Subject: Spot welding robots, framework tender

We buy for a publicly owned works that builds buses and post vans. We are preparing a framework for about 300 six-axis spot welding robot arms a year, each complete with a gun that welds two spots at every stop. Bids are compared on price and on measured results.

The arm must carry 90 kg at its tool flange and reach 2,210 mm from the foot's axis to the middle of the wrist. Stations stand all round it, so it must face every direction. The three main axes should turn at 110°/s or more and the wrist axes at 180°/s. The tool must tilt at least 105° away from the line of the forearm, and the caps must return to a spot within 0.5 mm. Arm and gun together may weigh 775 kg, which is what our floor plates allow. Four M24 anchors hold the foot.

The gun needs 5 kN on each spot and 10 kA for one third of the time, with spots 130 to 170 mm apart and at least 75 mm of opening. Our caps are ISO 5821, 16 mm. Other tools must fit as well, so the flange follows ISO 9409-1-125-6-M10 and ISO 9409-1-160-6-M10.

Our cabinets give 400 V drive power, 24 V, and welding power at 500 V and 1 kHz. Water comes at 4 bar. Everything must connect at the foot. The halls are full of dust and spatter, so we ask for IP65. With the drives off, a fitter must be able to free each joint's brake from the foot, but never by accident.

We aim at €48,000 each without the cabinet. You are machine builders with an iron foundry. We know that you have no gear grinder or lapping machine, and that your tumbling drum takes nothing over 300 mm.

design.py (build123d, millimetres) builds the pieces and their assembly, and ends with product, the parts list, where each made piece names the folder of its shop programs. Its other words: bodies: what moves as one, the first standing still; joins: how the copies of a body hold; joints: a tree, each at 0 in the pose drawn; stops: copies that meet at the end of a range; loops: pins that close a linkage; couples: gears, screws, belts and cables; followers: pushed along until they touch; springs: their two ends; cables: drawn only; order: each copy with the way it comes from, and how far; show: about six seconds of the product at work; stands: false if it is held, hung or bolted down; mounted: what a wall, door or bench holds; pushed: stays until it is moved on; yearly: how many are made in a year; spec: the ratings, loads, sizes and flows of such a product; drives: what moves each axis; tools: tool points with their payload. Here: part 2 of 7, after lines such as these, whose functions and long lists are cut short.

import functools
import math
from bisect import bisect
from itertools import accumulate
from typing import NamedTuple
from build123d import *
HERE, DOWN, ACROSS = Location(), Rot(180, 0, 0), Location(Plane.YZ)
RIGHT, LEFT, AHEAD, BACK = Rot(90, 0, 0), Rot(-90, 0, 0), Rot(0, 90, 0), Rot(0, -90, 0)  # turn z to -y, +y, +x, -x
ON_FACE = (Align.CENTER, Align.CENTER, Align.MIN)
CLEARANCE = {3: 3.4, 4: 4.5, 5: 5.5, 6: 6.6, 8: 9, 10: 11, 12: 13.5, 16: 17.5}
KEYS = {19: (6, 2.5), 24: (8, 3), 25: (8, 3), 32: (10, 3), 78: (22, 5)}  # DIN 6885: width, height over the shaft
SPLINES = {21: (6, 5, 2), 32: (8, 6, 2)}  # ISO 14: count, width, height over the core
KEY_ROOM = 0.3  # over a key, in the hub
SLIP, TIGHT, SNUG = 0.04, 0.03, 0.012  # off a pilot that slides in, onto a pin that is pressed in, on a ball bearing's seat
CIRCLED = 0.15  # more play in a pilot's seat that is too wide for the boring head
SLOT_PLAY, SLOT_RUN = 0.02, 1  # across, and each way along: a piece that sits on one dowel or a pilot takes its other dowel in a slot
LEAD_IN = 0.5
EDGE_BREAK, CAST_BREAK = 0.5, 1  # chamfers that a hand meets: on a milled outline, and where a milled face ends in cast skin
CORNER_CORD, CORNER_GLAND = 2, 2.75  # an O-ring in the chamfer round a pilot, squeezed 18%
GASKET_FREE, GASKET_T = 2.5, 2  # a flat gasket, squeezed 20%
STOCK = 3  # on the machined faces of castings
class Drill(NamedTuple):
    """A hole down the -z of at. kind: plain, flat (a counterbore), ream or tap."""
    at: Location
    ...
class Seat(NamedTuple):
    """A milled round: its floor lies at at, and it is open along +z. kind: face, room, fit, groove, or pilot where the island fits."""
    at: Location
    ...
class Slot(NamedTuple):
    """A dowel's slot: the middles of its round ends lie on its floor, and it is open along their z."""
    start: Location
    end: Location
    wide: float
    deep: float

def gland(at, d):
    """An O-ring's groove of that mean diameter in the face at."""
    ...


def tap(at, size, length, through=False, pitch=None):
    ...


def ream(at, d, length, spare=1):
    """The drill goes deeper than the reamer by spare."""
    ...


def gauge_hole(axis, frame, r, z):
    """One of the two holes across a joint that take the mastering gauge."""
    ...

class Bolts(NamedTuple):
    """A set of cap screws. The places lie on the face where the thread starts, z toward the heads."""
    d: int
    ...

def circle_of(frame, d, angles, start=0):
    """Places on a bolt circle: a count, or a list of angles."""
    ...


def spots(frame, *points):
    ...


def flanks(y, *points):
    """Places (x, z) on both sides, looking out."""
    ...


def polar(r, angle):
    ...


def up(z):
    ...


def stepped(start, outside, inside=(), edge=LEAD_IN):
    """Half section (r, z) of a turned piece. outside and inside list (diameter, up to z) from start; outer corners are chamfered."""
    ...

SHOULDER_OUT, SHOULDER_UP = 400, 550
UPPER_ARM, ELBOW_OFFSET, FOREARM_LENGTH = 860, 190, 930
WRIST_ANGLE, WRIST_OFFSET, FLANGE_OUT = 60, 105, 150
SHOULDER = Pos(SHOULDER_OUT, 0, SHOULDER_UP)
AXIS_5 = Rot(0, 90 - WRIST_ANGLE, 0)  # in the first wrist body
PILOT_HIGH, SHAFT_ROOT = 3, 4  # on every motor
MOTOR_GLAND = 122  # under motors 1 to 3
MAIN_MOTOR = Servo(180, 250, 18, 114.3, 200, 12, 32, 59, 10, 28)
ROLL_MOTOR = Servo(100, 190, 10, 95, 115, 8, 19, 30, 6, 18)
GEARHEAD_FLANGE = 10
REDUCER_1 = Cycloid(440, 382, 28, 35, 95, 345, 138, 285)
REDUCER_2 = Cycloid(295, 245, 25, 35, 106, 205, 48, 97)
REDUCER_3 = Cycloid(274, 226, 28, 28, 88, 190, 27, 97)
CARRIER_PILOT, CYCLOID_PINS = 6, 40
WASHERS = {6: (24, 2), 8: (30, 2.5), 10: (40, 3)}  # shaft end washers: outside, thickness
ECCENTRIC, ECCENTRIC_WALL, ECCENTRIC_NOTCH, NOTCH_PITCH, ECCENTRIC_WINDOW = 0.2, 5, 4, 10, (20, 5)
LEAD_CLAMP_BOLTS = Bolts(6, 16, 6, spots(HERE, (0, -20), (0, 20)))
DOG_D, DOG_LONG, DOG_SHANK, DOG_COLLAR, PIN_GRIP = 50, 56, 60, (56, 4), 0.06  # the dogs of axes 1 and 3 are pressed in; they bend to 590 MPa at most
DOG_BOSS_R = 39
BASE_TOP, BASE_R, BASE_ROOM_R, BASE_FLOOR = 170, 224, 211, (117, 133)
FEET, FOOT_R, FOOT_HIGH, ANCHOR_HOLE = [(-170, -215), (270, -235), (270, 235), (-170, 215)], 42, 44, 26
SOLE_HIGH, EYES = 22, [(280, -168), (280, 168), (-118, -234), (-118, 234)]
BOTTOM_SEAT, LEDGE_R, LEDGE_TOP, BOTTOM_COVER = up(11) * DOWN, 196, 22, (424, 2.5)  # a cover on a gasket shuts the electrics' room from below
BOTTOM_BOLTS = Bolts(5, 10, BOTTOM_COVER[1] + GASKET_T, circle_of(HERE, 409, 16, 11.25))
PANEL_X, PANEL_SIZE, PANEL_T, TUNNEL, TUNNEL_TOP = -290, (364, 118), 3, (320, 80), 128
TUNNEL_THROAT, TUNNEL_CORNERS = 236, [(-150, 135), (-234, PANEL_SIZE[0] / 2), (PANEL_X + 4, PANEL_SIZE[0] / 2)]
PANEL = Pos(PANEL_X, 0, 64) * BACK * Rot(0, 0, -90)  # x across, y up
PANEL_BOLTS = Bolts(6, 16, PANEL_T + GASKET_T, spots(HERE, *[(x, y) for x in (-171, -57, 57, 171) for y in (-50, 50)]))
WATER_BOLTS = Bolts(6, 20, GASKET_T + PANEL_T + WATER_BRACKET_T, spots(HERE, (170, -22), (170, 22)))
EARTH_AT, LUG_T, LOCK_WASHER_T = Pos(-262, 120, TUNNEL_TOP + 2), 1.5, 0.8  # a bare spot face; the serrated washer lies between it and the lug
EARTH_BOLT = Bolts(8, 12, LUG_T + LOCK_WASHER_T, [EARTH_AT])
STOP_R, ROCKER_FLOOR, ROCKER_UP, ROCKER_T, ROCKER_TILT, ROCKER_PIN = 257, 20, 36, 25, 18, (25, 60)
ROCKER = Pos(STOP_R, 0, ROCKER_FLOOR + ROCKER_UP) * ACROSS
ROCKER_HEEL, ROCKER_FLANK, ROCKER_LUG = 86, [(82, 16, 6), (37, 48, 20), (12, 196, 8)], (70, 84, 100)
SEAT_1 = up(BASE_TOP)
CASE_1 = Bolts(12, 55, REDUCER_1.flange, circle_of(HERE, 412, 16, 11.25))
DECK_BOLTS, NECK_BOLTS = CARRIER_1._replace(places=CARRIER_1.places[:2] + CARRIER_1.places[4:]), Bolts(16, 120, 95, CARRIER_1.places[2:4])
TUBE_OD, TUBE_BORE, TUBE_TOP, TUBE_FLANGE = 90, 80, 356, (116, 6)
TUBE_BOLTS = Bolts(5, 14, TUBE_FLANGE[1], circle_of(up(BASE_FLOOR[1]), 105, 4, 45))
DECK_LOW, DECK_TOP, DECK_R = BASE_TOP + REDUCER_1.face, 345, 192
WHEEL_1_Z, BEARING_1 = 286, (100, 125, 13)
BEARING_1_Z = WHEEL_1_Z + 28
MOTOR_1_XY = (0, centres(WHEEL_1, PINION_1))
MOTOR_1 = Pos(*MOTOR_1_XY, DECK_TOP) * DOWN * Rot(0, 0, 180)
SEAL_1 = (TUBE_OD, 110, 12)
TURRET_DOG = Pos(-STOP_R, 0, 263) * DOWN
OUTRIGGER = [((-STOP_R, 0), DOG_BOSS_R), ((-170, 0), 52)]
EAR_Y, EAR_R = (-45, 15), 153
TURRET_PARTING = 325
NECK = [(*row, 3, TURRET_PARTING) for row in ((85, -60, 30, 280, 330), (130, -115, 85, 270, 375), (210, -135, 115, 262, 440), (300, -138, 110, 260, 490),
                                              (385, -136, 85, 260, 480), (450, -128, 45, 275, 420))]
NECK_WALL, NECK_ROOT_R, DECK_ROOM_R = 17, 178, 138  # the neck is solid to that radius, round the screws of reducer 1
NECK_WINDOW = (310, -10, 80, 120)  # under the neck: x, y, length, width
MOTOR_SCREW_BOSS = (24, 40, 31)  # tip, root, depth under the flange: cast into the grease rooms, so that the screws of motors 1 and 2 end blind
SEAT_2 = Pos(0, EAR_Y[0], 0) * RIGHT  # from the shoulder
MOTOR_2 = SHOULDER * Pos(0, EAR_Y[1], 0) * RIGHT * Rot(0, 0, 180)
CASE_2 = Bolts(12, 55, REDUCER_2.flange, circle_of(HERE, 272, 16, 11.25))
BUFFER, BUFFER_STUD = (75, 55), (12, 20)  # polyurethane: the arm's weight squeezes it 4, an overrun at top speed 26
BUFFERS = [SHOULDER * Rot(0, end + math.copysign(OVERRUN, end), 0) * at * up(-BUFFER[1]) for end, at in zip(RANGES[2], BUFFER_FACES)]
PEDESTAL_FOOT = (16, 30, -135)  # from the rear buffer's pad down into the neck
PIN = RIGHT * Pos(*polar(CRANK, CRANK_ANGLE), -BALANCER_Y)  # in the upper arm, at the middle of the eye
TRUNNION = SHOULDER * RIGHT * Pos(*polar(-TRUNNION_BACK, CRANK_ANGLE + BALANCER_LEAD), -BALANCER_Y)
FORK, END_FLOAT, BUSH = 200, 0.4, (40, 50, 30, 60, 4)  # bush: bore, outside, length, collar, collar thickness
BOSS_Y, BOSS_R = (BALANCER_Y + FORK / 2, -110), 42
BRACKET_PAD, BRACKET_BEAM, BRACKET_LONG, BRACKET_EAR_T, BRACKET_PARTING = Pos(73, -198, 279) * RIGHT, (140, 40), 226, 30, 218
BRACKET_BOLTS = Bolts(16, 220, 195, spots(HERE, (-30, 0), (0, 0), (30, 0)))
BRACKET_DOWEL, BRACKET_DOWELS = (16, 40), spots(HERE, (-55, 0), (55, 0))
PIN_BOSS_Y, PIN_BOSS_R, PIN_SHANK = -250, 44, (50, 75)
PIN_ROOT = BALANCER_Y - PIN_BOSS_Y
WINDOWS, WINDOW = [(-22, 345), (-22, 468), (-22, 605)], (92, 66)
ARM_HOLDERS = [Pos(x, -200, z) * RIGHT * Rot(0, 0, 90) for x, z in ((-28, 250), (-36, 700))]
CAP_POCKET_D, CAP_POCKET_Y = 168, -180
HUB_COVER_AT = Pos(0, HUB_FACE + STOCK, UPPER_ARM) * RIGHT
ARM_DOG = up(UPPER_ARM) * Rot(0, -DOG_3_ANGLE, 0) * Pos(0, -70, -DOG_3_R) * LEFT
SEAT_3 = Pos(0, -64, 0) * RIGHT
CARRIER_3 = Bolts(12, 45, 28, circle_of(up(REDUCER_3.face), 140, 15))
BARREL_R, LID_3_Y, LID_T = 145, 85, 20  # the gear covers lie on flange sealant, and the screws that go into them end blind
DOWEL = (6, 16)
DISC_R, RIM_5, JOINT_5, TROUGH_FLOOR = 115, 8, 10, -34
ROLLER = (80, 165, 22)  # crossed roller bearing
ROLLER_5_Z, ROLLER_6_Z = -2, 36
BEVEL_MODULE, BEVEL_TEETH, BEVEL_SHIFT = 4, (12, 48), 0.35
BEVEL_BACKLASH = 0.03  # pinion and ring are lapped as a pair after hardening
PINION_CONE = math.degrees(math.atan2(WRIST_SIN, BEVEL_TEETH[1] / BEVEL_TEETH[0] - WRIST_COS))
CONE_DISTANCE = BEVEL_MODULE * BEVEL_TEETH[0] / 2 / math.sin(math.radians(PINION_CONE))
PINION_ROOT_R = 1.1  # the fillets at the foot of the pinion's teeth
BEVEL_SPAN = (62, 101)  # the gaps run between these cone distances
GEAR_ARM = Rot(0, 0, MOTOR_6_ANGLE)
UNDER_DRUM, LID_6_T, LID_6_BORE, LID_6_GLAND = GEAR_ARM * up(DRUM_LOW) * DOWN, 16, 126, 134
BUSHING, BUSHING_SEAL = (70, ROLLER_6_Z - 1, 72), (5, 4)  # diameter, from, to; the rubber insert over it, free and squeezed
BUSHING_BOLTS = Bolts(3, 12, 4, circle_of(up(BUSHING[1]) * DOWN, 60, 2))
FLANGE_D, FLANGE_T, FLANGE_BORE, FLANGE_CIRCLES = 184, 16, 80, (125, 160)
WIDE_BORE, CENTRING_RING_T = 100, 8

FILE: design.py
CENTRING_BOLTS = Bolts(3, 8, 4.5, circle_of(up(CENTRING_RING_T) * DOWN, 90, 2, 18))  # between the flange's screws
TOOL_FLANGE = stepped(0, [(FLANGE_D, FLANGE_T), (113, ROLLER_6_Z), (ROLLER[0] - 0.02, ROLLER_6_Z + 6)], [(WIDE_BORE, CENTRING_RING_T), (72, BUSHING[1] - BUSHING_BOLTS.grip), (50, BUSHING[1]), (BUSHING[0], ROLLER_6_Z + 6)])
FLANGE_WINDOWS = [Rot(0, 0, 18 + 36 * k) * Pos(57, 0, 24) * AHEAD for k in range(10)]
TOOL_DOWEL, TOOL_DOWEL_AT = (10, 20), circle_of(HERE, FLANGE_CIRCLES[0], 1)

PLUG = (10, 1, 8)  # M10x1 plugs, by which the gears' rooms are filled and drained
PLUGS = {"base": [(Rot(0, 0, 90) * Pos(BASE_R + 2, 0, 139) * AHEAD, 42)],
         "turret": [(Rot(0, 0, 157.5) * Pos(DECK_R - 1, 0, 295) * AHEAD, 56), *[(SHOULDER * Pos(0, EAR_Y[1], z) * LEFT, 36) for z in (105, -105)]],
         "lid 3": [(at, LID_T + 1) for at in spots(up(LID_T), (-45, -40), (-48, 38))], "lid 4": [(at, LID_T + 1) for at in spots(up(LID_T), (66, -20), (-66, -20))],
         "wrist": [(at * AHEAD, 14) for at in circle_of(AXIS_5 * up(-12), 2 * DISC_R, [-20, 20])],
         "drum": [(GEAR_ARM * Rot(0, 0, 198) * Pos(83, 0, 88) * AHEAD, 17)], "lid 6": [(Pos(121, 21, LID_6_T), LID_6_T + 1)],
         "arm": [(Pos(0, CAP_POCKET_Y - STOCK, UPPER_ARM) * RIGHT, CARRIER_3.grip + STOCK + 1)]}

# ---------------------------------------------------------------- gun

ADAPTER_SIZE, ADAPTER_T, CHEEK_T = (190, 190), 24, 15
GUN_BOLTS = Bolts(10, 25, 12, circle_of(DOWN, FLANGE_CIRCLES[1], 6, 30))
CHEEK_Y = ADAPTER_SIZE[1] / 2
CHEEK_OUTLINE = [(-70, 0), (-70, -60), (-55, -100), (-55, -345), (-95, -380), (-95, -510), (40, -510), (90, -450), (90, -60), (70, 0)]
CHEEK_CORNER, CHEEK_WINDOWS = 10, [(6, -252, 56), (20, -400, 44)]  # x, z, diameter
CHEEK_TOP = Bolts(8, 30, CHEEK_T, flanks(CHEEK_Y, (-52, -12), (-26, -12), (26, -12), (52, -12)))
CHEEK_TRANSFORMER = Bolts(10, 30, CHEEK_T, flanks(CHEEK_Y, (-30, -185), (42, -185), (-30, -320), (42, -320)))
INSULATOR_T, INSULATOR = 2, [(-95, -505), (30, -505), (30, -434), (0, -426), (0, -396), (-95, -396)]
# An insulating bush round each arm screw lies in reamed seats of both side plate and arm, as a dowel: 25 MPa on the worst at 5 kN
SLEEVE_D, SLEEVE_SEAT, SLEEVE_FLANGE, ARM_WASHER = 20, 10, (32, 3), (10.5, 30, 2.5)
SLEEVE_SPOTS = [(-72, -412), (-20, -412), (-72, -452), (10, -452), (-72, -490), (10, -490)]
JAW_BOLTS = Bolts(10, 50, SLEEVE_SEAT + INSULATOR_T + CHEEK_T + SLEEVE_FLANGE[1] + ARM_WASHER[2], flanks(CHEEK_Y - INSULATOR_T - SLEEVE_SEAT, *SLEEVE_SPOTS))
INSULATING_BUSH = stepped(0.5 - CHEEK_T - INSULATOR_T - SLEEVE_SEAT, [(SLEEVE_D - SLIP, 0), SLEEVE_FLANGE], [(10.5, SLEEVE_FLANGE[1])], 0)
FRONT_X, FRONT_T, FRONT_WIDE, FRONT_Z = 90, 30, 228, (-450, -160)
FRONT = Pos(FRONT_X, 0, 0) * AHEAD  # its x points down
FRONT_BOLTS = Bolts(8, 35, 20, spots(FRONT, *[(z, side * (CHEEK_Y + CHEEK_T / 2)) for side in (-1, 1) for z in (185, 225, 265, 385, 425)]))
FRONT_DOWELS = spots(FRONT, *[(z, side * (CHEEK_Y + CHEEK_T / 2)) for side in (-1, 1) for z in (205, 405)])  # dowels from plate to plate keep the electrodes in line
FRONT_SPARES = flanks(FRONT_WIDE / 2, *[(FRONT_X + 18, z) for z in (-322, -354, -408, -440)])  # tapped M6 in its edges, for guards and hose clips
THROAT, CYLINDER_TOP, CYLINDER = 155, -145, (70, 315)
CYLINDER_BOLTS = Bolts(8, 30, 20, spots(Pos(-CYLINDER[0] / 2, 0, 0) * BACK, *[(-z, y) for z in (50, 130) for y in (-10, 10)]))
CYLINDER_DOWELS = spots(Pos(-CYLINDER[0] / 2, 0, 0) * BACK, (-90, 0), (-285, 0))
STROKE, SCREW_LEAD, ROD_END = (-20, 64), 5, -337  # from fully open until new caps touch
WEAR_STROKE = 16  # the cylinder goes so much further, for worn caps and the arm's spring
BELT_CENTRES, PULLEY_D, PULLEY_FLANGE, PULLEY_Z, BELT_Z = 90, 37.4, 42, (SHAFT_ROOT, 29), (12, 28)  # T5, 24 teeth
BELT_CASE, BELT_LID_T = (88, 178, 45), 4
BELT_CASE_BOLTS = Bolts(5, 45, 36, spots(HERE, (-29, -29), (29, -29), (-29, 29), (29, 29)))
BELT_LID_BOLTS = Bolts(4, 12, BELT_LID_T, spots(up(BELT_CASE[2]), (-35, 0), (35, 0), (-35, BELT_CENTRES), (35, BELT_CENTRES)))
BELT_CASE_MID, BELT_ROOM = 48, (45, 10)  # the room's width and floor
GUN_MOTOR = Pos(0, BELT_CENTRES, 0)
JAW_T, JAW_BORE_Z, JAW_FOOT, JAW_SLIT = 40, -728, -764, 1.5
JAW_OUTLINE = [(-105, -396), (-105, -505, 10), (-70, -570, 40), (-70, JAW_FOOT, 12), (50, JAW_FOOT, 4), (50, -694, 4), (-5, -686, 20), (-5, -535, 20), (30, -505, 10), (30, -434, 4), (0, -426, 12), (0, -396, 4)]
JAW_Y = CHEEK_Y - INSULATOR_T - JAW_T / 2
SHANK_D, SHANK_X, SHANK_FLAT, WATER_WAY = 32, (-70, 178), 11, 8  # 165 MPa at 5 kN
SHANK_BOLTS = Bolts(8, 30, 12, spots(Pos(0, JAW_SLIT / 2, JAW_FOOT + 12) * RIGHT, (5, 0), (33, 0)))
SHANK_DOWEL = Pos(22, -SHANK_D / 2, JAW_BORE_Z) * RIGHT * up(-6)  # its inner end; it sets the shank's reach and stands the cap upright
TRANSFORMER, POLE_LOW, REAR_POLE, FRONT_POLE = (-122, 60, -345, -113), -388, (-105, -70), (10, 55)
BUS_T, BUS_Z = 20, (-498, -348)
BUS_BOLTS = Bolts(8, 35, BUS_T, spots(Pos(REAR_POLE[0], 0, 0) * BACK, (-368, -10), (-368, 10), (-452, 0), (-488, 0)))
HOLDER_BLOCK, HOLDER_BACK, HOLDER_TOP, ROD_STUD, JAM_NUT = (60, 45, 70), -35, -345, (12, 22), (18, 6)
SHUNT_T, SHUNT_WIDE, SHUNT_X, SHUNT_LEG = 12, 40, 62, 32  # laminated copper in two packs, in a loop that rolls through the stroke
POLE_LEG, PACK_GAP = 72, 2  # the stiff end on the pole holds the loop off the C arm, which is the other pole; the packs part in the bend
POLE_BOLTS = Bolts(8, 25, SHUNT_T, spots(up(POLE_LOW) * DOWN, (44, -10), (44, 10)))
SHUNT_BOLTS = Bolts(8, 25, SHUNT_T, spots(Pos(HOLDER_BACK, 0, -14) * BACK, (0, -10), (0, 10)))
ELBOW_THREAD, ELBOW_HIGH, ELBOW_TAIL, HOSE_D = (10, 1, 8), 13, 22, 10  # M10x1 elbows for 6 mm hose
SHANK_FEED_X, HOSE_UP = -32, SHANK_D / 2 + ELBOW_HIGH - JAW_T / 2
HOSE_CLIPS, HOSE_CLIP = [Pos(SHANK_FEED_X, -JAW_T / 2, z) * RIGHT for z in (-590, -680)], (14, 12)  # the ring's outside and its width
HOSE_CLIP_BOLT = Bolts(4, 12, 3, spots(HERE, (-13, 0)))
WATER_TUBE, TUBE_COLLAR = (6, 5), 6  # a tube in each shank makes the water pass the cap
UPPER_TUBE, LOWER_TUBE = (-36, 88), (-61, 226)  # where each starts, and its length
# The lower tube passes through a blade that parts the adapter's bore: the water rises in front of it, crosses under the cap and falls behind it
BAFFLE_T, BAFFLE_WELL, BAFFLE_TOP = 1, (10, 5.5), 25  # the well's diameter and its depth under the shank's axis
CAP_D, CAP_HIGH, CAP_TAPER = 16, 20, (12, 11.2, 8)  # ISO 5821 cap on a 1:10 taper
UPPER_SHANK_LONG, LOWER_CAP_UP, SOLDER_GAP = 45, 18, 0.12
UPPER_SPIGOT, LOWER_SPIGOT = (16, 18), (14, 6)


def cap_seat(z):
    """Half section of the taper that starts at z."""
    return [(CAP_TAPER[0] / 2, z - 1), (CAP_TAPER[0] / 2, z), (CAP_TAPER[1] / 2, z + CAP_TAPER[2]), (WATER_WAY / 2, z + CAP_TAPER[2])]


def spigot(size, z):
    """Half section of the soldered end under a shoulder at z."""
    r, low = (size[0] - SOLDER_GAP) / 2, z - size[1] + 0.5
    return [(WATER_WAY / 2, low), (r - LEAD_IN, low), (r, low + LEAD_IN), (r, z)]


UPPER_SHANK = [*spigot(UPPER_SPIGOT, 0), (11, 0), (11, 12), (8, 24), (8, UPPER_SHANK_LONG), *cap_seat(UPPER_SHANK_LONG + 1)]
CAP_ADAPTER = [*spigot(LOWER_SPIGOT, SHANK_FLAT), (9, SHANK_FLAT), (9, LOWER_CAP_UP - 1), *cap_seat(LOWER_CAP_UP)]
MANIFOLD, MANIFOLD_AT = (140, 40, 40), (-30, -138)
MANIFOLD_BOLTS = Bolts(6, 50, MANIFOLD[2], spots(HERE, (-8, 12), (22, 12)))
MANIFOLD_FRAME = Pos(MANIFOLD_AT[0], -CHEEK_Y - CHEEK_T, MANIFOLD_AT[1]) * RIGHT
GALLERY_Z, PORT = 24, (12, 1.5, 8)
OUTLETS, VALVE_X, GALLERY_Y = (-52, -22, 12, 48), 44, -2
VALVE_INLET = Pos(-39, 0, 22) * BACK
LEAD_CLAMP = Pos(ADAPTER_SIZE[0] / 2, 45, -ADAPTER_T / 2) * AHEAD  # it takes the pull of the leads from the conduit
SIGNAL_BOX, SIGNAL_BOX_AT, SIGNAL_PLUG = (64, 36, 18), Pos(-23, CHEEK_Y + CHEEK_T, -126) * LEFT, (14, 12)  # on the left plate, in the holes that the manifold has on the right
SIGNAL_BOX_BOLTS = Bolts(6, 30, SIGNAL_BOX[2], spots(HERE, (-15, 0), (15, 0)))
SIGNAL_PORTS = [Pos(side * SIGNAL_BOX[0] / 2, y, SIGNAL_BOX[2] / 2) * way for side, y, way in ((1, 0, AHEAD), (-1, -9, BACK), (-1, 9, BACK))]  # from the robot; to the valve; to the thermal switch

# ---------------------------------------------------------------- outside dress

CONDUIT_D, HOLDER_UP, HOLDER_FOOT, HOLDER_LONG = 54, 45, (80, 40, 10), 40
CONDUIT_RIB, CONDUIT_PITCH = (51, 2), 7  # bore and width of the ribs that lie in the corrugations, so that a conduit can turn in its holder but not slide
HOLDER_BOLTS = Bolts(6, 16, HOLDER_FOOT[2], spots(HERE, (-30, 0), (30, 0)))
PAD_TOP, TRAY_Z, TRAY_T, TRAY_X, TRAY_Y, TRAY_LIP, TRAY_CORNER = 294, 330, 6, (-90, 370), (-40, 110), 38, 20
POST_T, POST_X = 4, (-70, 50)
POST_PATH = [(-90, TRAY_Z - POST_T), (-38, TRAY_Z - POST_T), (-38, PAD_TOP), (48, PAD_TOP), (48, TRAY_Z - POST_T), (100, TRAY_Z - POST_T)]
TRAY_PATH = [(TRAY_X[0], TRAY_Z + TRAY_LIP), (TRAY_X[0], TRAY_Z), (TRAY_X[1], TRAY_Z), (TRAY_X[1], TRAY_Z + TRAY_LIP)]
POST_BOLTS = Bolts(8, 16, POST_T, spots(up(PAD_TOP), (-40, -4), (-40, 14), (25, -4), (25, 14)))
UNDER_POST, POST_ROWS = up(TRAY_Z - POST_T), (-55, 35)
TRAY_BOLTS = Bolts(6, 18, TRAY_T + POST_T, spots(UNDER_POST, *[(x, y) for x in POST_ROWS for y in (72, 90)]))
RAIL, RAIL_X, RAIL_Y = (40, 25), (-70, 400), -65
RAIL_BOLTS = Bolts(6, 30, 22, spots(UNDER_POST, *[(x, RAIL_Y) for x in POST_ROWS]))
# The conduit is gripped at the sprung carriage and on the wrist. The carriage pays out 335, of which axis 4 takes 250 at either end of its range.
# For axes 5 and 6 the leads have their loop to the gun and slide in the conduit. As with every outside dress, the controller limits the three axes together.
RETRACTOR = Pos(0, RAIL_Y, TRAY_Z + RAIL[1])
CARRIAGE_X, FRONT_RING_X, RETRACTOR_STOP = -20, 355, 6
RETRACTOR_BOLTS = Bolts(6, 14, 4.5, spots(HERE, (20, 0), (170, 0), (315, 0)))
CARRIAGE_TRAVEL = (RAIL_X[0] + RETRACTOR_STOP + HOLDER_LONG / 2 - CARRIAGE_X, FRONT_RING_X - HOLDER_LONG - CARRIAGE_X)
WRIST_HOLDER = up(9)  # on the wrist cover
# The leads and hoses run singly and unbroken from the panel. The junction box only parts them; nothing is cut or plugged there
JUNCTION, JUNCTION_WALL, JUNCTION_BORE, JUNCTION_LID_T = (80, 70, 70), 6, 58, 3
JUNCTION_BOLTS = Bolts(6, 16, JUNCTION_WALL, spots(HERE, (-18, 0), (18, 0)))
JUNCTION_LID_BOLTS = Bolts(4, 12, JUNCTION_LID_T + GASKET_T, spots(up(JUNCTION[2]), *[(x, y) for x in (-33, 33) for y in (-28, 28)]))
FITTING_FLANGE, FITTING_SOCKET = (68, 5), (60, 22)  # the lower conduit's end is locked and sealed in a flanged fitting
FITTING_BOLTS = Bolts(4, 12, FITTING_FLANGE[1], spots(HERE, *[(x, y) for x in (-17, 17) for y in (-29.5, 29.5)]))
JUNCTION_MOUTHS = {"rear": Pos(-JUNCTION[0] / 2, 0, 36) * BACK, "front": Pos(JUNCTION[0] / 2, 0, 36) * AHEAD, "top": Pos(0, JUNCTION[1] / 2, 36) * LEFT}
ELBOW_JUNCTION = Pos(93, -92, 200) * RIGHT
TURRET_CLAMP, TURRET_HOLDER = Pos(-130, 85, DECK_TOP) * Rot(0, 0, 180), Pos(50, -95, DECK_TOP) * Rot(0, 0, -32)


# ---------------------------------------------------------------- lofted bodies

def cross_section(x, y0, y1, z0, z1, n, mid, slope, side):
    """The outline across X at x: y0 to y1 wide at height mid, z0 to z1 high. n: 2 an ellipse, 3 full, 6 nearly square; (above, below) if they differ. Both halves lean in from mid by slope, the draft."""
    y, half, edges = (y0 + y1) / 2, (y1 - y0) / 2, []
    for high, power in zip((z1 - mid, z0 - mid), n if isinstance(n, tuple) else (n, n)):
        if abs(high) < 1e-6:
            edges.append(Edge.make_line((x, y1, mid), (x, y0, mid)))
            continue
        lean = min(slope * abs(high), 0.6 * half)
        turns = [k * math.pi / 400 for k in range(401)]
        rise = [abs(math.sin(t)) ** (2 / power) if 0 < k < 400 else 0 for k, t in enumerate(turns)]
        fine = [Vector(x, y + (half - lean * r) * math.copysign(abs(math.cos(t)) ** (2 / power), math.cos(t)), mid + high * r) for t, r in zip(turns, rise)]
        run = [0, *accumulate((b - a).length for a, b in zip(fine, fine[1:]))]
        marks = [(bisect(run, s := run[-1] * k / 12) - 1, s) for k in range(1, 12)]
        points = [fine[0], *(fine[i] + (fine[i + 1] - fine[i]) * ((s - run[i]) / (run[i + 1] - run[i])) for i, s in marks), fine[-1]]
        ways = [Vector(0, -lean, way * high).normalized() * (run[-1] / 12) for way in (1, -1)]
        edges.append(Edge.make_spline(points, ways, parameters=list(range(13)), scale=False))
    return Wire([edges[side < 0], Edge.make_line((x, y0, mid), (x, y1, mid))] if side else edges)


def rounded(s, depth, how):
    """Rows that close the end s over depth: a "dome", a barrel about "y" or "z" (which narrows at its tip, for draft), or "flat" with an edge of that radius."""
    x, y0, y1, z0, z1, n, mid = s
    y, out = (y0 + y1) / 2, []
    for f in (0.12, 0.2, 0.3, 0.4, 0.5, 0.6, 0.7, 0.8, 0.87, 0.93, 0.97, 0.99, 1):
        fy, fz = {"dome": (f, f), "y": (1, f), "z": (f, 1 - (1 - f) ** 4 * 1.3), "flat": (1, 1)}[how]
        edge = abs(depth) * (1 - f) * (how == "flat")
        out.append((x + depth * (1 - math.sqrt(1 - f * f)), y + (y0 - y) * fy + edge, y + (y1 - y) * fy - edge, mid + (z0 - mid) * fz + edge, mid + (z1 - mid) * fz - edge, n, mid))
    return out


def even(rows):
    """Rows at even steps, on curves that pass through the given ones and never overshoot them: a loft through uneven sections bulges."""
    flat = [(*r[:5], *(r[5] if isinstance(r[5], tuple) else (r[5], r[5])), r[6]) for r in rows]
    steps = [math.hypot(b[0] - a[0], max(abs(v - u) for u, v in zip(a[1:5], b[1:5]))) for a, b in zip(flat, flat[1:])]
    rates = [[(v - u) / h for u, v in zip(a, b)] for a, b, h in zip(flat, flat[1:], steps)]
    slopes = [rates[0], *([2 * p * q / (p + q) if p * q > 0 else 0 for p, q in zip(a, b)] for a, b in zip(rates, rates[1:])), rates[-1]]
    out, count = [], min(max(round(sum(steps) / 15), 20), 40)
    for i in range(count):
        s, k = i * sum(steps) / (count - 1), 0
        while k < len(steps) - 1 and s > steps[k]:
            s, k = s - steps[k], k + 1
        t, h = s / steps[k], steps[k]
        r = [(1 + 2 * t) * (1 - t) ** 2 * a + t * (1 - t) ** 2 * h * p + t * t * (3 - 2 * t) * b + t * t * (t - 1) * h * q for a, b, p, q in zip(flat[k], flat[k + 1], slopes[k], slopes[k + 1])]
        out.append((*r[:5], (r[5], r[6]), r[7]))
    return out


def laid(rows, wall, start, end, past):
    rows = [(*r[:5], r[5] if len(r) > 5 else 2.5, r[6] if len(r) > 6 else (r[3] + r[4]) / 2) for r in rows]
    if wall:
        slope = lambda k, i: (rows[min(k + 1, len(rows) - 1)][i] - rows[max(k - 1, 0)][i]) / (rows[min(k + 1, len(rows) - 1)][0] - rows[max(k - 1, 0)][0])
        rows = [(r[0], *(r[i] + wall * math.hypot(1, slope(k, i)) * (1 if i % 2 else -1) for i in range(1, 5)), *r[5:]) for k, r in enumerate(rows)]
    for way, how in ((1, start), (-1, end)):
        first, rest = (rows[0], rows[1:]) if way > 0 else (rows[-1], rows[-2::-1])
        first = (first[0] + way * (wall if how else -past * bool(wall)), *first[1:])
        rows = ((rounded(first, way * max(how[0] - wall, 1), how[1]) if how else [first]) + rest)[::way]
    return even(rows)


def body(rows, wall=0.0, start=None, end=None, side=0, past=1.0, draft=1.5, at=Plane.XY):
    """A smooth solid along X through rows (x, y0, y1, z0, z1, n, mid); n and mid may be left off; mid = z0 (a flat bottom) is for solid bodies with square or dome ends only.
    start, end: (depth, "dome", "y", "z" or "flat") closes that end inside the first or last x, round or with an edge radius, and the next row lies further in than depth; None cuts it square and leaves it open.
    With wall: the room inside, which runs past an open end. side: 1 or -1 gives only what lies above or below mid; a room then reaches 1 past it, so that a half shell is the one less the other. at: where X, Y and Z lie."""
    rows = [(*r[:6], r[6] - side * bool(wall)) for r in laid(rows, wall, start, end, past)]
    near = [(rows[max(k - 1, 0)], rows[min(k + 1, len(rows) - 1)]) for k in range(len(rows))]
    steep = [min(math.hypot(1, max(abs(b[1] - a[1]), abs(b[2] - a[2])) / (b[0] - a[0])), 4) for a, b in near]
    return Solid.make_loft([at * cross_section(*r, math.tan(math.radians(draft)) * s, side) for r, s in zip(rows, steep)])


# ---------------------------------------------------------------- features

def outline(points, radius=0):
    """A sketch of a polygon. A third number on a point, or radius for all, rounds the corner."""
    with BuildSketch() as sketch:
        with BuildLine():
            Polyline(*[p[:2] for p in points], close=True)
        make_face()
        for p in points:
            if r := p[2] if len(p) > 2 else radius:
                fillet(sketch.vertices().sort_by_distance(p[:2])[0], r)
    return sketch.sketch


def belt_line(rounds, grow=0):
    """A sketch of what a belt encloses round the circles ((x, y), r), listed counter-clockwise."""
    rounds = [(Vector(*c), r + grow) for c, r in rounds]
    ways = [math.atan2((b - a).Y, (b - a).X) - math.acos((r - s) / (b - a).length) for (a, r), (b, s) in zip(rounds, rounds[1:] + rounds[:1])]
    on = lambda k, angle: rounds[k][0] + Vector(math.cos(angle), math.sin(angle)) * rounds[k][1]
    with BuildSketch() as sketch:
        with BuildLine():
            for k, way in enumerate(ways):
                ThreePointArc(on(k, ways[k - 1]), on(k, way - (way - ways[k - 1]) % math.tau / 2), on(k, way))
                Line(on(k, way), on((k + 1) % len(ways), way))
        make_face()
    return sketch.sketch


def oblong(length, width, radius, grow=0):
    with BuildSketch() as sketch:
        RectangleRounded(length + 2 * grow, width + 2 * grow, radius + grow)
    return sketch.sketch


def disc_of(d):
    with BuildSketch() as sketch:
        Circle(d / 2)
    return sketch.sketch


def turned(points, at=HERE, mode=Mode.ADD):
    """Revolves the half section (r, z) about the z of at."""
    revolve(at * RIGHT * outline(points), Axis(at.position, at.z_axis.direction), mode=mode)


def rod(at, d, z0, z1, mode=Mode.ADD):
    with Locations(at * up(z0)):
        Cylinder(d / 2, z1 - z0, align=ON_FACE, mode=mode)


def slab(at, sketch, z0, z1, mode=Mode.ADD):
    extrude(at * up(z0) * sketch, z1 - z0, dir=at.z_axis.direction, mode=mode)


def boss(at, shape, depth, draft=3, mode=Mode.ADD):
    """A cast pad whose top lies at at; shape(grow) gives its outline, which widens downward."""
    loft([at * shape(0), at * up(-depth) * shape(depth * math.tan(math.radians(draft)))], ruled=True, mode=mode)


def stud(at, r, depth, draft=4):
    turned([(0, -depth), (r + depth * math.tan(math.radians(draft)), -depth), (r, 0), (0, 0)], at)


def groove(d, z0, z1, at=HERE):
    turned([(d / 2, z0), (d, z0), (d, z1), (d / 2, z1)], at, Mode.SUBTRACT)


def cutter(points, at):
    return at * Solid.revolve(Face(Wire.make_polygon([(r, 0, z) for r, z in points])), 360, Axis.Z)


def drill(holes):
    """Drills, counterbores, reams and taps; a drilled hole ends in the drill's point."""
    for kinds in (("flat",), ("plain", "tap", "ream")):
        tools = []
        for h in (h for h in holes if h.kind in kinds):
            mouth = [(h.size / 2, 0), (h.size / 2, -h.length), (h.d / 2, -h.length)] if h.size else [(h.d / 2, 0)]
            tools.append(cutter([(0, 0), *mouth, (h.d / 2, -h.depth), (0, -h.depth - 0.3 * h.d * (h.kind != "flat"))], h.at))
        if tools:
            add(tools, mode=Mode.SUBTRACT)


def mill(seats):
    """Cuts faces and seats; one that a part fits into has a lead-in."""
    for s in seats:
        r, inner = s.d / 2, s.island / 2
        mouth = [(r, s.depth - s.mouth), (r + s.mouth, s.depth)] if s.kind == "fit" else [(r, s.depth)]
        add(cutter([(inner, 0), (r, 0), *mouth, (inner, s.depth)], s.at), mode=Mode.SUBTRACT)


def key(d, z0, z1, mode=Mode.ADD, count=1):
    """Parallel keys round a shaft, the first on +x, or the keyways for them."""
    wide, high = KEYS[d]
    with Locations(*circle_of(up(z0), 0, count)):
        Box(d / 2 + high + KEY_ROOM * (mode == Mode.SUBTRACT), wide, z1 - z0, align=(Align.MIN, Align.CENTER, Align.MIN), mode=mode)


def splines(d, z0, z1, mode=Mode.ADD):
    """Straight splines round a shaft, or the grooves for them."""
    (count, wide, high), cut = SPLINES[d], mode == Mode.SUBTRACT
    with Locations(*circle_of(up(z0), 0, count)):
        Box(d / 2 + high + KEY_ROOM * cut, wide if cut else wide - 0.02, z1 - z0, align=(Align.MIN, Align.CENTER, Align.MIN), mode=mode)


def half_tooth(r, module, teeth, shift=0, backlash=0):
    """Half the angle that a 20 degree involute tooth takes at radius r."""
    pressure = math.radians(20)
    here = math.acos(min(1, module * teeth / 2 * math.cos(pressure) / r))
    return (math.pi / 2 + 2 * shift * math.tan(pressure) - backlash / module) / teeth + math.tan(pressure) - pressure - math.tan(here) + here


def cut_teeth(gear):
    """Cuts the gaps of a spur gear; a tooth stands on +x."""
    root, base = gear.tip / 2 - 2.25 * gear.module, gear.module * gear.teeth / 2 * math.cos(math.radians(20))
    low = max(root, base)
    radii = [low + (gear.tip / 2 + 0.2 - low) * (k / 4) ** 1.5 for k in range(5)]
    at = lambda r: polar(r, 180 / gear.teeth - math.degrees(half_tooth(r, gear.module, gear.teeth, backlash=gear.backlash)))
    with BuildSketch() as gap:
        with BuildLine():
            flank = Spline(*[at(r) for r in radii])
            if base > root:
                Line(at(root), at(base))
            mirror(about=Plane.XZ)
            for x, y in (at(root), at(radii[-1])):
                Line((x, y), (x, -y))
        make_face()
    gaps = [Rot(0, 0, (k + 0.5) * 360 / gear.teeth) * up(gear.z0) * gap.sketch.face() for k in range(gear.teeth)]
    extrude(Sketch(gaps), gear.z1 - gear.z0, dir=(0, 0, 1), mode=Mode.SUBTRACT)


def bevel_flank(ring):
    """One flank of a gap at the outer cone distance, a spherical involute from root to tip, with the cones' apex at the origin; the gap is centred on +x."""
    cone, pressure, inward = math.radians(PINION_CONE + WRIST_ANGLE * ring), math.radians(20), -1 if ring else 1
    base, teeth, points = math.asin(math.sin(cone) * math.cos(pressure)), BEVEL_TEETH[ring], []
    unwound = lambda at: math.acos(math.cos(at) / math.cos(base)) / math.sin(base) - math.acos(math.tan(base) / math.tan(at)) if at > base else 0
    for k in range(9):
        at = cone + math.atan(BEVEL_MODULE * (BEVEL_SHIFT + inward * (-1.3 + 2.55 * k / 8)) / CONE_DISTANCE)
        half = (math.pi / 2 + 2 * BEVEL_SHIFT * math.tan(pressure) - inward * BEVEL_BACKLASH / 2 / BEVEL_MODULE) / teeth + unwound(cone) - unwound(at)
        half = half if ring else math.pi / teeth - half
        points.append(Vector(math.sin(at) * math.cos(half), math.sin(at) * math.sin(half), -math.cos(at)) * CONE_DISTANCE)
    return points


def cut_bevel(ring):
    ends = []
    for distance in BEVEL_SPAN:
        left = [p * (distance / CONE_DISTANCE) for p in bevel_flank(ring)]
        foot, tip, side = left[0], left[-1], [Edge.make_spline(left)]
        if not ring:
            foot, flank = foot - (0, PINION_ROOT_R, 0), side[0].trim(PINION_ROOT_R / side[0].length, 1)
            side = [Edge.make_tangent_arc(foot, (0, 1, 0), flank @ 0), flank]
        crown = Edge.make_three_point_arc(tip, (math.hypot(tip.X, tip.Y), 0, tip.Z), (tip.X, -tip.Y, tip.Z))
        ends.append(Wire([*side, crown, *(edge.mirror(Plane.XZ) for edge in side[::-1]), Edge.make_line((foot.X, -foot.Y, foot.Z), foot)]))
    gap = Solid.make_loft(ends, ruled=True)
    add([Rot(0, 0, 360 * k / BEVEL_TEETH[ring]) * gap for k in range(BEVEL_TEETH[ring])], mode=Mode.SUBTRACT)


def folded(path, thickness):
    """The section of a bent strip: the metal lies left of the path, and each bend's inside radius is 1.5 thicknesses."""
    points = [Vector(*p) for p in path]
    ways = [(b - a).normalized() for a, b in zip(points, points[1:])]
    near, far = [], []
    for p, a, b in zip(points, ways[:1] + ways, ways + ways[-1:]):
        q = p + Vector(-a.Y - b.Y, a.X + b.X) * (thickness / (1 + a.dot(b)))
        turn = round(a.cross(b).Z, 6)
        radii = (0, 0) if not turn else (2.5, 1.5) if turn > 0 else (1.5, 2.5)
        near.append((p.X, p.Y, radii[0] * thickness))
        far.append((q.X, q.Y, radii[1] * thickness))
    return outline(near + far[::-1])


def motor_bolts(motor):
    """In the motor's frame."""
    return Bolts(motor.screw, {12: 35, 8: 22, 6: 16}[motor.screw] if motor is not ROLL_MOTOR else 20, motor.flange, circle_of(DOWN, motor.circle, 4, 45))


def gearhead_bolts(head, spacer=0):
    return Bolts(head.screw, {8: 20, 6: 20, 5: 18}[head.screw], GEARHEAD_FLANGE + spacer, circle_of(up(spacer) * DOWN, head.circle, 4))


def motor_on(head):
    """The motor's frame in its reducer's."""
    return up(-head.length)


def end_bolt(drive, hub_end):
    """The screw in a shaft's end that holds a hub by a washer."""
    return Bolts(drive.end_screw, 2 * drive.end_screw, hub_end - drive.tip + WASHERS[drive.end_screw][1], [up(drive.tip)])


def cut_window(sleeve):
    ends, (wide, deep) = sleeve.window(), ECCENTRIC_WINDOW
    slab(up(ends[0].position.Z), belt_line([(tuple(at.position)[:2], wide / 2) for at in ends]), 0, deep + STOCK, Mode.SUBTRACT)


def dog_seats(at):
    return [Seat(at, 2 * DOG_BOSS_R + 8, STOCK, "face"), Seat(at * up(-DOG_SHANK - 1), DOG_D, DOG_SHANK + 1, "fit")]


def plug_holes(where):
    return [tap(at, PLUG[0], PLUG[2] + 3, pitch=PLUG[1])._replace(depth=depth) for at, depth in PLUGS[where]]


def dowel_holes(places, frame=HERE, side=HERE, dowel=DOWEL, spare=1):
    return [ream(frame * p * side, dowel[0], dowel[1] / 2 + 1, spare) for p in places]


def dowel_slot(pair, frame=HERE, side=DOWN, dowel=DOWEL):
    """The slot at the second of a pair of places, which points at the first."""
    (hole, slot), deep = (frame * at * side for at in pair), dowel[1] / 2 + 1
    mouth = Location(Plane(slot.position, x_dir=hole.position - slot.position, z_dir=slot.z_axis.direction))
    return Slot(*(mouth * Pos(x, 0, -deep) for x in (-SLOT_RUN, SLOT_RUN)), dowel[0] + SLOT_PLAY, deep)


def cut_slots(*slots):
    for slot in slots:
        slab(slot.start, belt_line([((x, 0), slot.wide / 2) for x in (0, 2 * SLOT_RUN)]), 0, slot.deep, Mode.SUBTRACT)


def break_edges(part, axis, size=EDGE_BREAK, ends=(0, -1)):
    """Chamfers the outlines of the flat faces at those ends of axis."""
    flats = part.faces().filter_by(axis).sort_by(axis)
    chamfer([edge for k in ends for edge in flats[k].outer_wire().edges()], size)


# ---------------------------------------------------------------- castings: skin, room, seats and holes

def casting(skin, room, seats, holes):
    with BuildPart() as part:
        add(skin)
        add(room, mode=Mode.SUBTRACT)
        mill(seats)
        drill(holes)
    return part.part


# The large castings are screwed to the machine's table through these holes, which open into no greased room
TOOLING_HOLE, TOOLING_FLAT = 7, 14  # on a slope a flat is cast in, for the drill and the screw's head
BASE_TOOLING = [Drill(Pos(x, y, SOLE_HIGH), TOOLING_HOLE, SOLE_HIGH + STOCK + 1) for x, y in ((-50, -246), (-50, 246), (294, 75), (294, -75))]

BASE_TOOLING_SINKS = [Drill(h.at * up(-SOLE_HIGH - STOCK) * DOWN, 16, 12) for h in BASE_TOOLING]
TURRET_TOOLING = [Drill(Pos(292, y, z), TOOLING_HOLE, 25) for y, z in ((-60, 430), (38, 462))]
ARM_TOOLING = [Drill(Pos(x + side * 20, -32, z + side * 15) * LEFT, TOOLING_HOLE, 68) for x, z in WINDOWS for side in (-1, 1)]

BASE_SEATS = [Seat(SEAT_1, 2 * BASE_R + 4, STOCK, "face", 360), Seat(up(BASE_TOP - REDUCER_1.spigot - 2), REDUCER_1.body + CIRCLED, REDUCER_1.spigot + 2, "fit", 346, CORNER_GLAND),
              Seat(up(BASE_FLOOR[1]), 126, STOCK, "face"), Seat(up(BASE_FLOOR[0] - 1), TUBE_OD, BASE_FLOOR[1] - BASE_FLOOR[0] + 1, "fit", mouth=CORNER_GLAND),
              *[Seat(Pos(x, y, FOOT_HIGH - 2), 52, 8) for x, y in FEET], *[Seat(Pos(x, y, -0.5), ANCHOR_HOLE, FOOT_HIGH - 1.5) for x, y in FEET],
              Seat(PANEL, 420, STOCK + 5, "face"), Seat(DOWN, 810, STOCK, "face", 410), Seat(BOTTOM_SEAT, BOTTOM_COVER[0] + 4, STOCK, "face", 2 * LEDGE_R - 6), Seat(EARTH_AT, 30, STOCK, "face")]
BASE_HOLES = [*CASE_1.tapped(SEAT_1), *TUBE_BOLTS.tapped(), *PANEL_BOLTS.tapped(PANEL), *WATER_BOLTS.tapped(PANEL), *BOTTOM_BOLTS.tapped(BOTTOM_SEAT), *EARTH_BOLT.tapped(), *[tap(Pos(x, y, FOOT_HIGH), 16, 28) for x, y in EYES], *plug_holes("base"),
              ream(ROCKER * up(ROCKER_PIN[1] / 2 + 3), ROCKER_PIN[0], ROCKER_PIN[1] + 4, 0)._replace(size=ROCKER_PIN[0] - TIGHT), gauge_hole(1, HERE, BASE_R + 1, 155)]
ROCKER_SLOT = [Pos(STOP_R, side * (ROCKER_HEEL + 12), ROCKER_FLOOR) for side in (-1, 1)]


@functools.cache
def base_skin():
    with BuildPart() as skin:
        turned([(0, -STOCK), (BASE_R + 8, -STOCK), (BASE_R, BASE_TOP + STOCK), (0, BASE_TOP + STOCK)])
        boss(up(SOLE_HIGH), lambda grow: belt_line([(foot, FOOT_R) for foot in FEET], grow), SOLE_HIGH + STOCK)
        for at, r in [(foot, FOOT_R - 6) for foot in FEET] + [(eye, 22) for eye in EYES]:
            stud(Pos(*at, FOOT_HIGH), r, FOOT_HIGH - 10)
        for at in spots(up(FOOT_HIGH - 4), (-122, -198), (-122, 198)):  # webs behind the rear eyes
            stud(at, 24, FOOT_HIGH - 14)
        for x, y in FEET[1:3]:  # a buttress runs out to each front foot
            toe = math.hypot(x, y) - 34
            add(body([(190, -24, 24, 0, 160, 3, 0), (245, -22, 22, 0, 125, 3, 0), (toe, -18, 18, 0, 44, 3, 0)], at=Plane(Rot(0, 0, math.degrees(math.atan2(y, x))))))
        corners = [(at, 6) for at in TUNNEL_CORNERS + [(x, -y) for x, y in TUNNEL_CORNERS[::-1]]]
        boss(up(TUNNEL_TOP), lambda grow: belt_line(corners, grow), TUNNEL_TOP + STOCK, 1.2)
        boss(Pos(STOP_R + (ROCKER_PIN[1] - ROCKER_LUG[0]) / 2, 0, ROCKER_LUG[2]), lambda grow: oblong(*ROCKER_LUG[:2], 3, grow), ROCKER_LUG[2] - SOLE_HIGH + 1, 2)
        stud(EARTH_AT * up(STOCK), 12, 8)
        well = REDUCER_1.body / 2 - STOCK
        turned([(0, BASE_FLOOR[1] + STOCK), (58, BASE_FLOOR[1] + STOCK), (62, BASE_FLOOR[1] - 1), (well - 1, BASE_FLOOR[1] - 1, 4), (well, BASE_TOP + STOCK), (0, BASE_TOP + STOCK)], mode=Mode.SUBTRACT)
    return skin.part


@functools.cache
def base_room():
    with BuildPart() as room:
        ledge = BOTTOM_SEAT.position.Z - STOCK
        turned([(0, -40), (BASE_ROOM_R + 5, -40), (BASE_ROOM_R + 4, ledge), (LEDGE_R, ledge), (LEDGE_R, LEDGE_TOP), (BASE_ROOM_R + 2, LEDGE_TOP + 8), (BASE_ROOM_R, BASE_FLOOR[0], 14), (0, BASE_FLOOR[0])])
        loft([PANEL * up(z) * oblong(wide, TUNNEL[1], 12) for z, wide in ((40, TUNNEL[0]), (-56, TUNNEL[0]), (-136, TUNNEL_THROAT), (-170, TUNNEL_THROAT))], ruled=True)
    return room.part


def make_base():
    with BuildPart() as part:
        add(casting(base_skin(), base_room(), BASE_SEATS, BASE_HOLES + BASE_TOOLING + BASE_TOOLING_SINKS))
        slab(HERE, belt_line([(tuple(at.position)[:2], (ROCKER_T + 1) / 2) for at in ROCKER_SLOT]), ROCKER_FLOOR, BASE_TOP, Mode.SUBTRACT)
        break_edges(part, Axis.Z, CAST_BREAK, [0])
    return part.part


TURRET_SEAT_2 = SHOULDER * SEAT_2
BOSS_OUT, BRACKET_BOSS = TRUNNION * up(-FORK / 2), TRUNNION * up(FORK / 2) * DOWN
TURRET_SEATS = [Seat(up(DECK_LOW - CARRIER_PILOT) * DOWN, 2 * DECK_R + 6, STOCK, "face", 320), Seat(up(DECK_LOW) * DOWN, REDUCER_1.carrier + CIRCLED, CARRIER_PILOT, "fit", 270),
                Seat(up(BEARING_1_Z + BEARING_1[2]) * DOWN, BEARING_1[1] + TIGHT, BEARING_1[2], "fit", 88),  # the outer ring slides: its load stands still
                Seat(Pos(*MOTOR_1_XY, DECK_TOP), 256, STOCK, "face"), Seat(up(DECK_TOP), 150, STOCK, "face", 90), Seat(TURRET_CLAMP, 76, STOCK, "face"), Seat(TURRET_HOLDER, 92, STOCK, "face"),
                Seat(up(DECK_TOP - SEAL_1[2] - 0.5), SEAL_1[1], SEAL_1[2] + 0.5, "fit", 74), Seat(Pos(*MOTOR_1_XY, DECK_TOP - 5), MAIN_MOTOR.pilot, 5, "fit", 60),
                Seat(TURRET_SEAT_2, 2 * EAR_R + 2, STOCK, "face", 220), Seat(TURRET_SEAT_2 * up(-REDUCER_2.spigot - 2), REDUCER_2.body, REDUCER_2.spigot + 2, "fit", 208, CORNER_GLAND),
                Seat(MOTOR_2 * DOWN, 268, STOCK, "face", 60), Seat(MOTOR_2 * DOWN * up(-5), MAIN_MOTOR.pilot, 5, "fit", 60), *[gland(at * DOWN, MOTOR_GLAND) for at in (MOTOR_1, MOTOR_2)],
                Seat(BOSS_OUT, 2 * BOSS_R + 6, STOCK, "face"), Seat(BOSS_OUT * up(-BUSH[2] - 2), BUSH[1], BUSH[2] + 2, "fit", 14), Seat(BRACKET_PAD * Pos(0, 13), 176, STOCK + 2, "face"), *dog_seats(TURRET_DOG)]
TURRET_HOLES = [*NECK_BOLTS.clear(SEAT_1, 50), *DECK_BOLTS._replace(places=DECK_BOLTS.places[:4]).clear(SEAT_1, 90), *DECK_BOLTS._replace(places=DECK_BOLTS.places[4:]).clear(SEAT_1, 26), *CASE_2.tapped(TURRET_SEAT_2),
                *motor_bolts(MAIN_MOTOR).tapped(MOTOR_1), *motor_bolts(MAIN_MOTOR).tapped(MOTOR_2), *LEAD_CLAMP_BOLTS.tapped(TURRET_CLAMP), *[tap(at, BUFFER_STUD[0], BUFFER_STUD[1] + 3) for at in BUFFERS], *plug_holes("turret"),
                *HOLDER_BOLTS.tapped(TURRET_HOLDER), *BRACKET_BOLTS.tapped(BRACKET_PAD), *dowel_holes(BRACKET_DOWELS, BRACKET_PAD, dowel=BRACKET_DOWEL, spare=0),
                gauge_hole(1, HERE, DECK_R - 1, 290), gauge_hole(2, TURRET_SEAT_2, EAR_R, -20)]


@functools.cache
def turret_skin():
    with BuildPart() as skin:
        add(body(NECK, end=(22, "flat")))
        rod(TURRET_SEAT_2, 2 * EAR_R + 8, STOCK, 200, Mode.SUBTRACT)  # the cradle round the arm's hub
        slab(BUFFERS[1], oblong(220, 182, 10), -4, 120, Mode.SUBTRACT)  # the nose under the arm's lowest place
        rod(MOTOR_2 * DOWN, 270, -2, 200, Mode.SUBTRACT)
        thick = EAR_Y[1] - EAR_Y[0]
        turned([(0, -thick - STOCK), (128, -thick - STOCK), (EAR_R, -thick + 14, 12), (EAR_R, STOCK), (0, STOCK)], TURRET_SEAT_2)
        turned([(0, DECK_LOW - CARRIER_PILOT - STOCK), (DECK_R - 3, DECK_LOW - CARRIER_PILOT - STOCK), (DECK_R, DECK_TOP - 8, 12), (74, DECK_TOP - 8), (70, DECK_TOP + STOCK), (0, DECK_TOP + STOCK)])
        boss(Pos(*MOTOR_1_XY, DECK_TOP + STOCK), lambda grow: oblong(184, 184, 22, grow), DECK_TOP + STOCK - TURRET_PARTING)
        boss(Pos(*MOTOR_1_XY, 2 * TURRET_PARTING - DECK_TOP - STOCK) * DOWN, lambda grow: oblong(184, 184, 22, grow), DECK_TOP + STOCK - TURRET_PARTING)
        boss(TURRET_CLAMP * up(STOCK), lambda grow: oblong(30, 62, 8, grow), 20)
        pad = Pos(BRACKET_PAD.position.X, BRACKET_PAD.position.Y - STOCK + 45)
        loft([pad * up(z) * oblong(BRACKET_BEAM[0] + 10, 90, 6, grow) for z, grow in ((260, 0), (TURRET_PARTING, 1.7), (TURRET_PARTING + 8, 1))], ruled=True)
        loft([up(z) * belt_line(OUTRIGGER, grow) for z, grow in ((TURRET_DOG.position.Z - STOCK, 0), (TURRET_PARTING, 1.7), (TURRET_PARTING + 8, 1))], ruled=True)
        boss(TURRET_HOLDER * up(STOCK), lambda grow: oblong(*HOLDER_FOOT[:2], 8, grow), 20)
        rod(BOSS_OUT, 2 * BOSS_R, BOSS_Y[0] - BOSS_Y[1], STOCK)
        slab(BOSS_OUT, outline([(-60, -54), (60, -54), (40, 10), (-40, 10)]), BOSS_Y[0] - BOSS_Y[1] + 8, -24)
        pad = BUFFERS[0] * disc_of(BUFFER[0] + 4)
        loft([pad, Pos(*PEDESTAL_FOOT) * BUFFERS[0] * disc_of(BUFFER[0] + 16)], ruled=True)
        stud(BUFFERS[1], BUFFER[0] / 2 + 2, 36)
        for hole in TURRET_TOOLING:
            turned([(0, 0), (TOOLING_FLAT / 2, 0), (TOOLING_FLAT / 2 + 1, 24), (0, 24)], hole.at, Mode.SUBTRACT)
    return skin.part


@functools.cache
def turret_room():
    with BuildPart() as room:
        add(body([(112, *NECK[1][1:]), *NECK[2:]], NECK_WALL, start=(30, "flat"), end=(30, "flat")))
        rod(HERE, 2 * NECK_ROOT_R, DECK_LOW - 10, SHOULDER_UP, Mode.SUBTRACT)
        rod(TURRET_SEAT_2, 2 * (EAR_R + 4 + NECK_WALL), -NECK_WALL, 200, Mode.SUBTRACT)
        rod(TURRET_SEAT_2, 2 * EAR_R - 4, -200, 0, Mode.SUBTRACT)
        slab(BUFFERS[1], oblong(220, 182, 10, NECK_WALL), -4 - NECK_WALL, 120, Mode.SUBTRACT)
        rod(BUFFERS[1], BUFFER[0] + 12, -70, 0, Mode.SUBTRACT)
        turned([(0, DECK_LOW - 40), (REDUCER_1.carrier / 2 - STOCK, DECK_LOW - 40), (REDUCER_1.carrier / 2 - STOCK, DECK_LOW - STOCK), (DECK_ROOM_R + 1, DECK_LOW - STOCK), (DECK_ROOM_R, BEARING_1_Z + 4, 3), (76, BEARING_1_Z + 4), (72, BEARING_1_Z), (BEARING_1[1] / 2 - STOCK, BEARING_1_Z),
                (BEARING_1[1] / 2 - STOCK, BEARING_1_Z + BEARING_1[2] + 1), (52, BEARING_1_Z + BEARING_1[2] + 1), (52, DECK_TOP + 40), (0, DECK_TOP + 40)])
        rod(Pos(*MOTOR_1_XY), 72, DECK_LOW + 4, DECK_TOP + 40)
        turned([(0, -100), (36, -100), (36, -REDUCER_2.spigot - 8), (REDUCER_2.body / 2 - STOCK, -REDUCER_2.spigot - 8, 4), (REDUCER_2.body / 2 - STOCK, 40), (0, 40)], TURRET_SEAT_2)
        tip, root, deep = MOTOR_SCREW_BOSS
        for motor in (MOTOR_1, MOTOR_2):
            for at in motor_bolts(MAIN_MOTOR).places:
                turned([(0, -deep), (tip / 2, -deep), (root / 2, 0), (0, 0)], motor * at, Mode.SUBTRACT)
        rod(BOSS_OUT, BUSH[1] - 2 * STOCK, BOSS_Y[0] - BOSS_Y[1] - 20, 30)
        slab(Pos(*NECK_WINDOW[:2]), oblong(*NECK_WINDOW[2:], 30), DECK_LOW - 40, 310)
    return room.part


def make_turret():
    return casting(turret_skin(), turret_room(), TURRET_SEATS, TURRET_HOLES + TURRET_TOOLING)


BRACKET_EAR = BRACKET_PAD.inverse() * BRACKET_BOSS  # the bracket stands on z = 0
BRACKET_FACES = [Seat(DOWN, BRACKET_BEAM[0] + 20, STOCK, "face"), Seat(BRACKET_EAR, 2 * BOSS_R, STOCK, "face")]
BRACKET_SEATS = [Seat(BRACKET_EAR * DOWN * up(-0.5), BUSH[1], BRACKET_LONG - BRACKET_EAR.position.Z + 0.5, "fit", 14)]
BRACKET_SLOT = dowel_slot(BRACKET_DOWELS, dowel=BRACKET_DOWEL)
BRACKET_HOLES = [*[Drill(at * end, CLEARANCE[BRACKET_BOLTS.d], BRACKET_LONG / 2 + 1) for at in BRACKET_BOLTS.places for end in (DOWN, up(BRACKET_LONG))], *dowel_holes(BRACKET_DOWELS[:1], side=DOWN, dowel=BRACKET_DOWEL),
                 *[h for h in BRACKET_BOLTS.clear(sink=BRACKET_LONG - BRACKET_BOLTS.grip) if h.kind == "flat"]]


@functools.cache
def balancer_bracket_skin():
    (long, high), ear, root = BRACKET_BEAM, tuple(BRACKET_EAR.position)[:2], BRACKET_LONG - BRACKET_EAR_T
    rounds = [(ear, BOSS_R), *[((x * (long / 2 - 6), y * (high / 2 - 6)), 11) for x, y in ((-1, -1), (1, -1), (1, 1))]]
    with BuildPart() as skin:
        boss(up(-STOCK) * DOWN, lambda grow: oblong(long, high, 6, grow), root + STOCK, 1.1)
        loft([up(z) * belt_line(rounds, grow) for z, grow in ((root, 0), (BRACKET_PARTING, 1), (BRACKET_LONG, 0.5))], ruled=True)
        stud(BRACKET_EAR * up(STOCK), BUSH[3] / 2 + 4, 10)
        cored = BUSH[1] / 2 - STOCK
        turned([(0, -40), (cored, -40), (cored - 1, BRACKET_EAR.position.Z - BRACKET_PARTING), (cored, STOCK), (0, STOCK)], BRACKET_EAR, Mode.SUBTRACT)
    return skin.part


def make_balancer_bracket():
    with BuildPart() as part:
        add(balancer_bracket_skin())
        mill(BRACKET_FACES + BRACKET_SEATS)
        drill(BRACKET_HOLES)
        cut_slots(BRACKET_SLOT)
    return part.part


LOW_HUB, TOP_HUB = SEAT_2 * up(REDUCER_2.face) * DOWN, up(UPPER_ARM) * SEAT_3 * up(REDUCER_3.face) * DOWN
PIN_BOSS = PIN * up(PIN_ROOT)
ARM_SEATS = [Seat(LOW_HUB, REDUCER_2.carrier, CARRIER_PILOT, "fit"), Seat(TOP_HUB, REDUCER_3.carrier, CARRIER_PILOT, "fit"),
             Seat(PIN_BOSS, 2 * PIN_BOSS_R + 8, STOCK, "face"), Seat(PIN_BOSS * up(-PIN_SHANK[1] - 1), PIN_SHANK[0], PIN_SHANK[1] + 1, "fit"),
             Seat(HUB_COVER_AT, 234, STOCK, "face", 156), Seat(Pos(0, CAP_POCKET_Y, UPPER_ARM) * RIGHT, CAP_POCKET_D - 4, STOCK, "room", 96),
             *[Seat(at, 92, STOCK, "face") for at in ARM_HOLDERS], *dog_seats(ARM_DOG)]
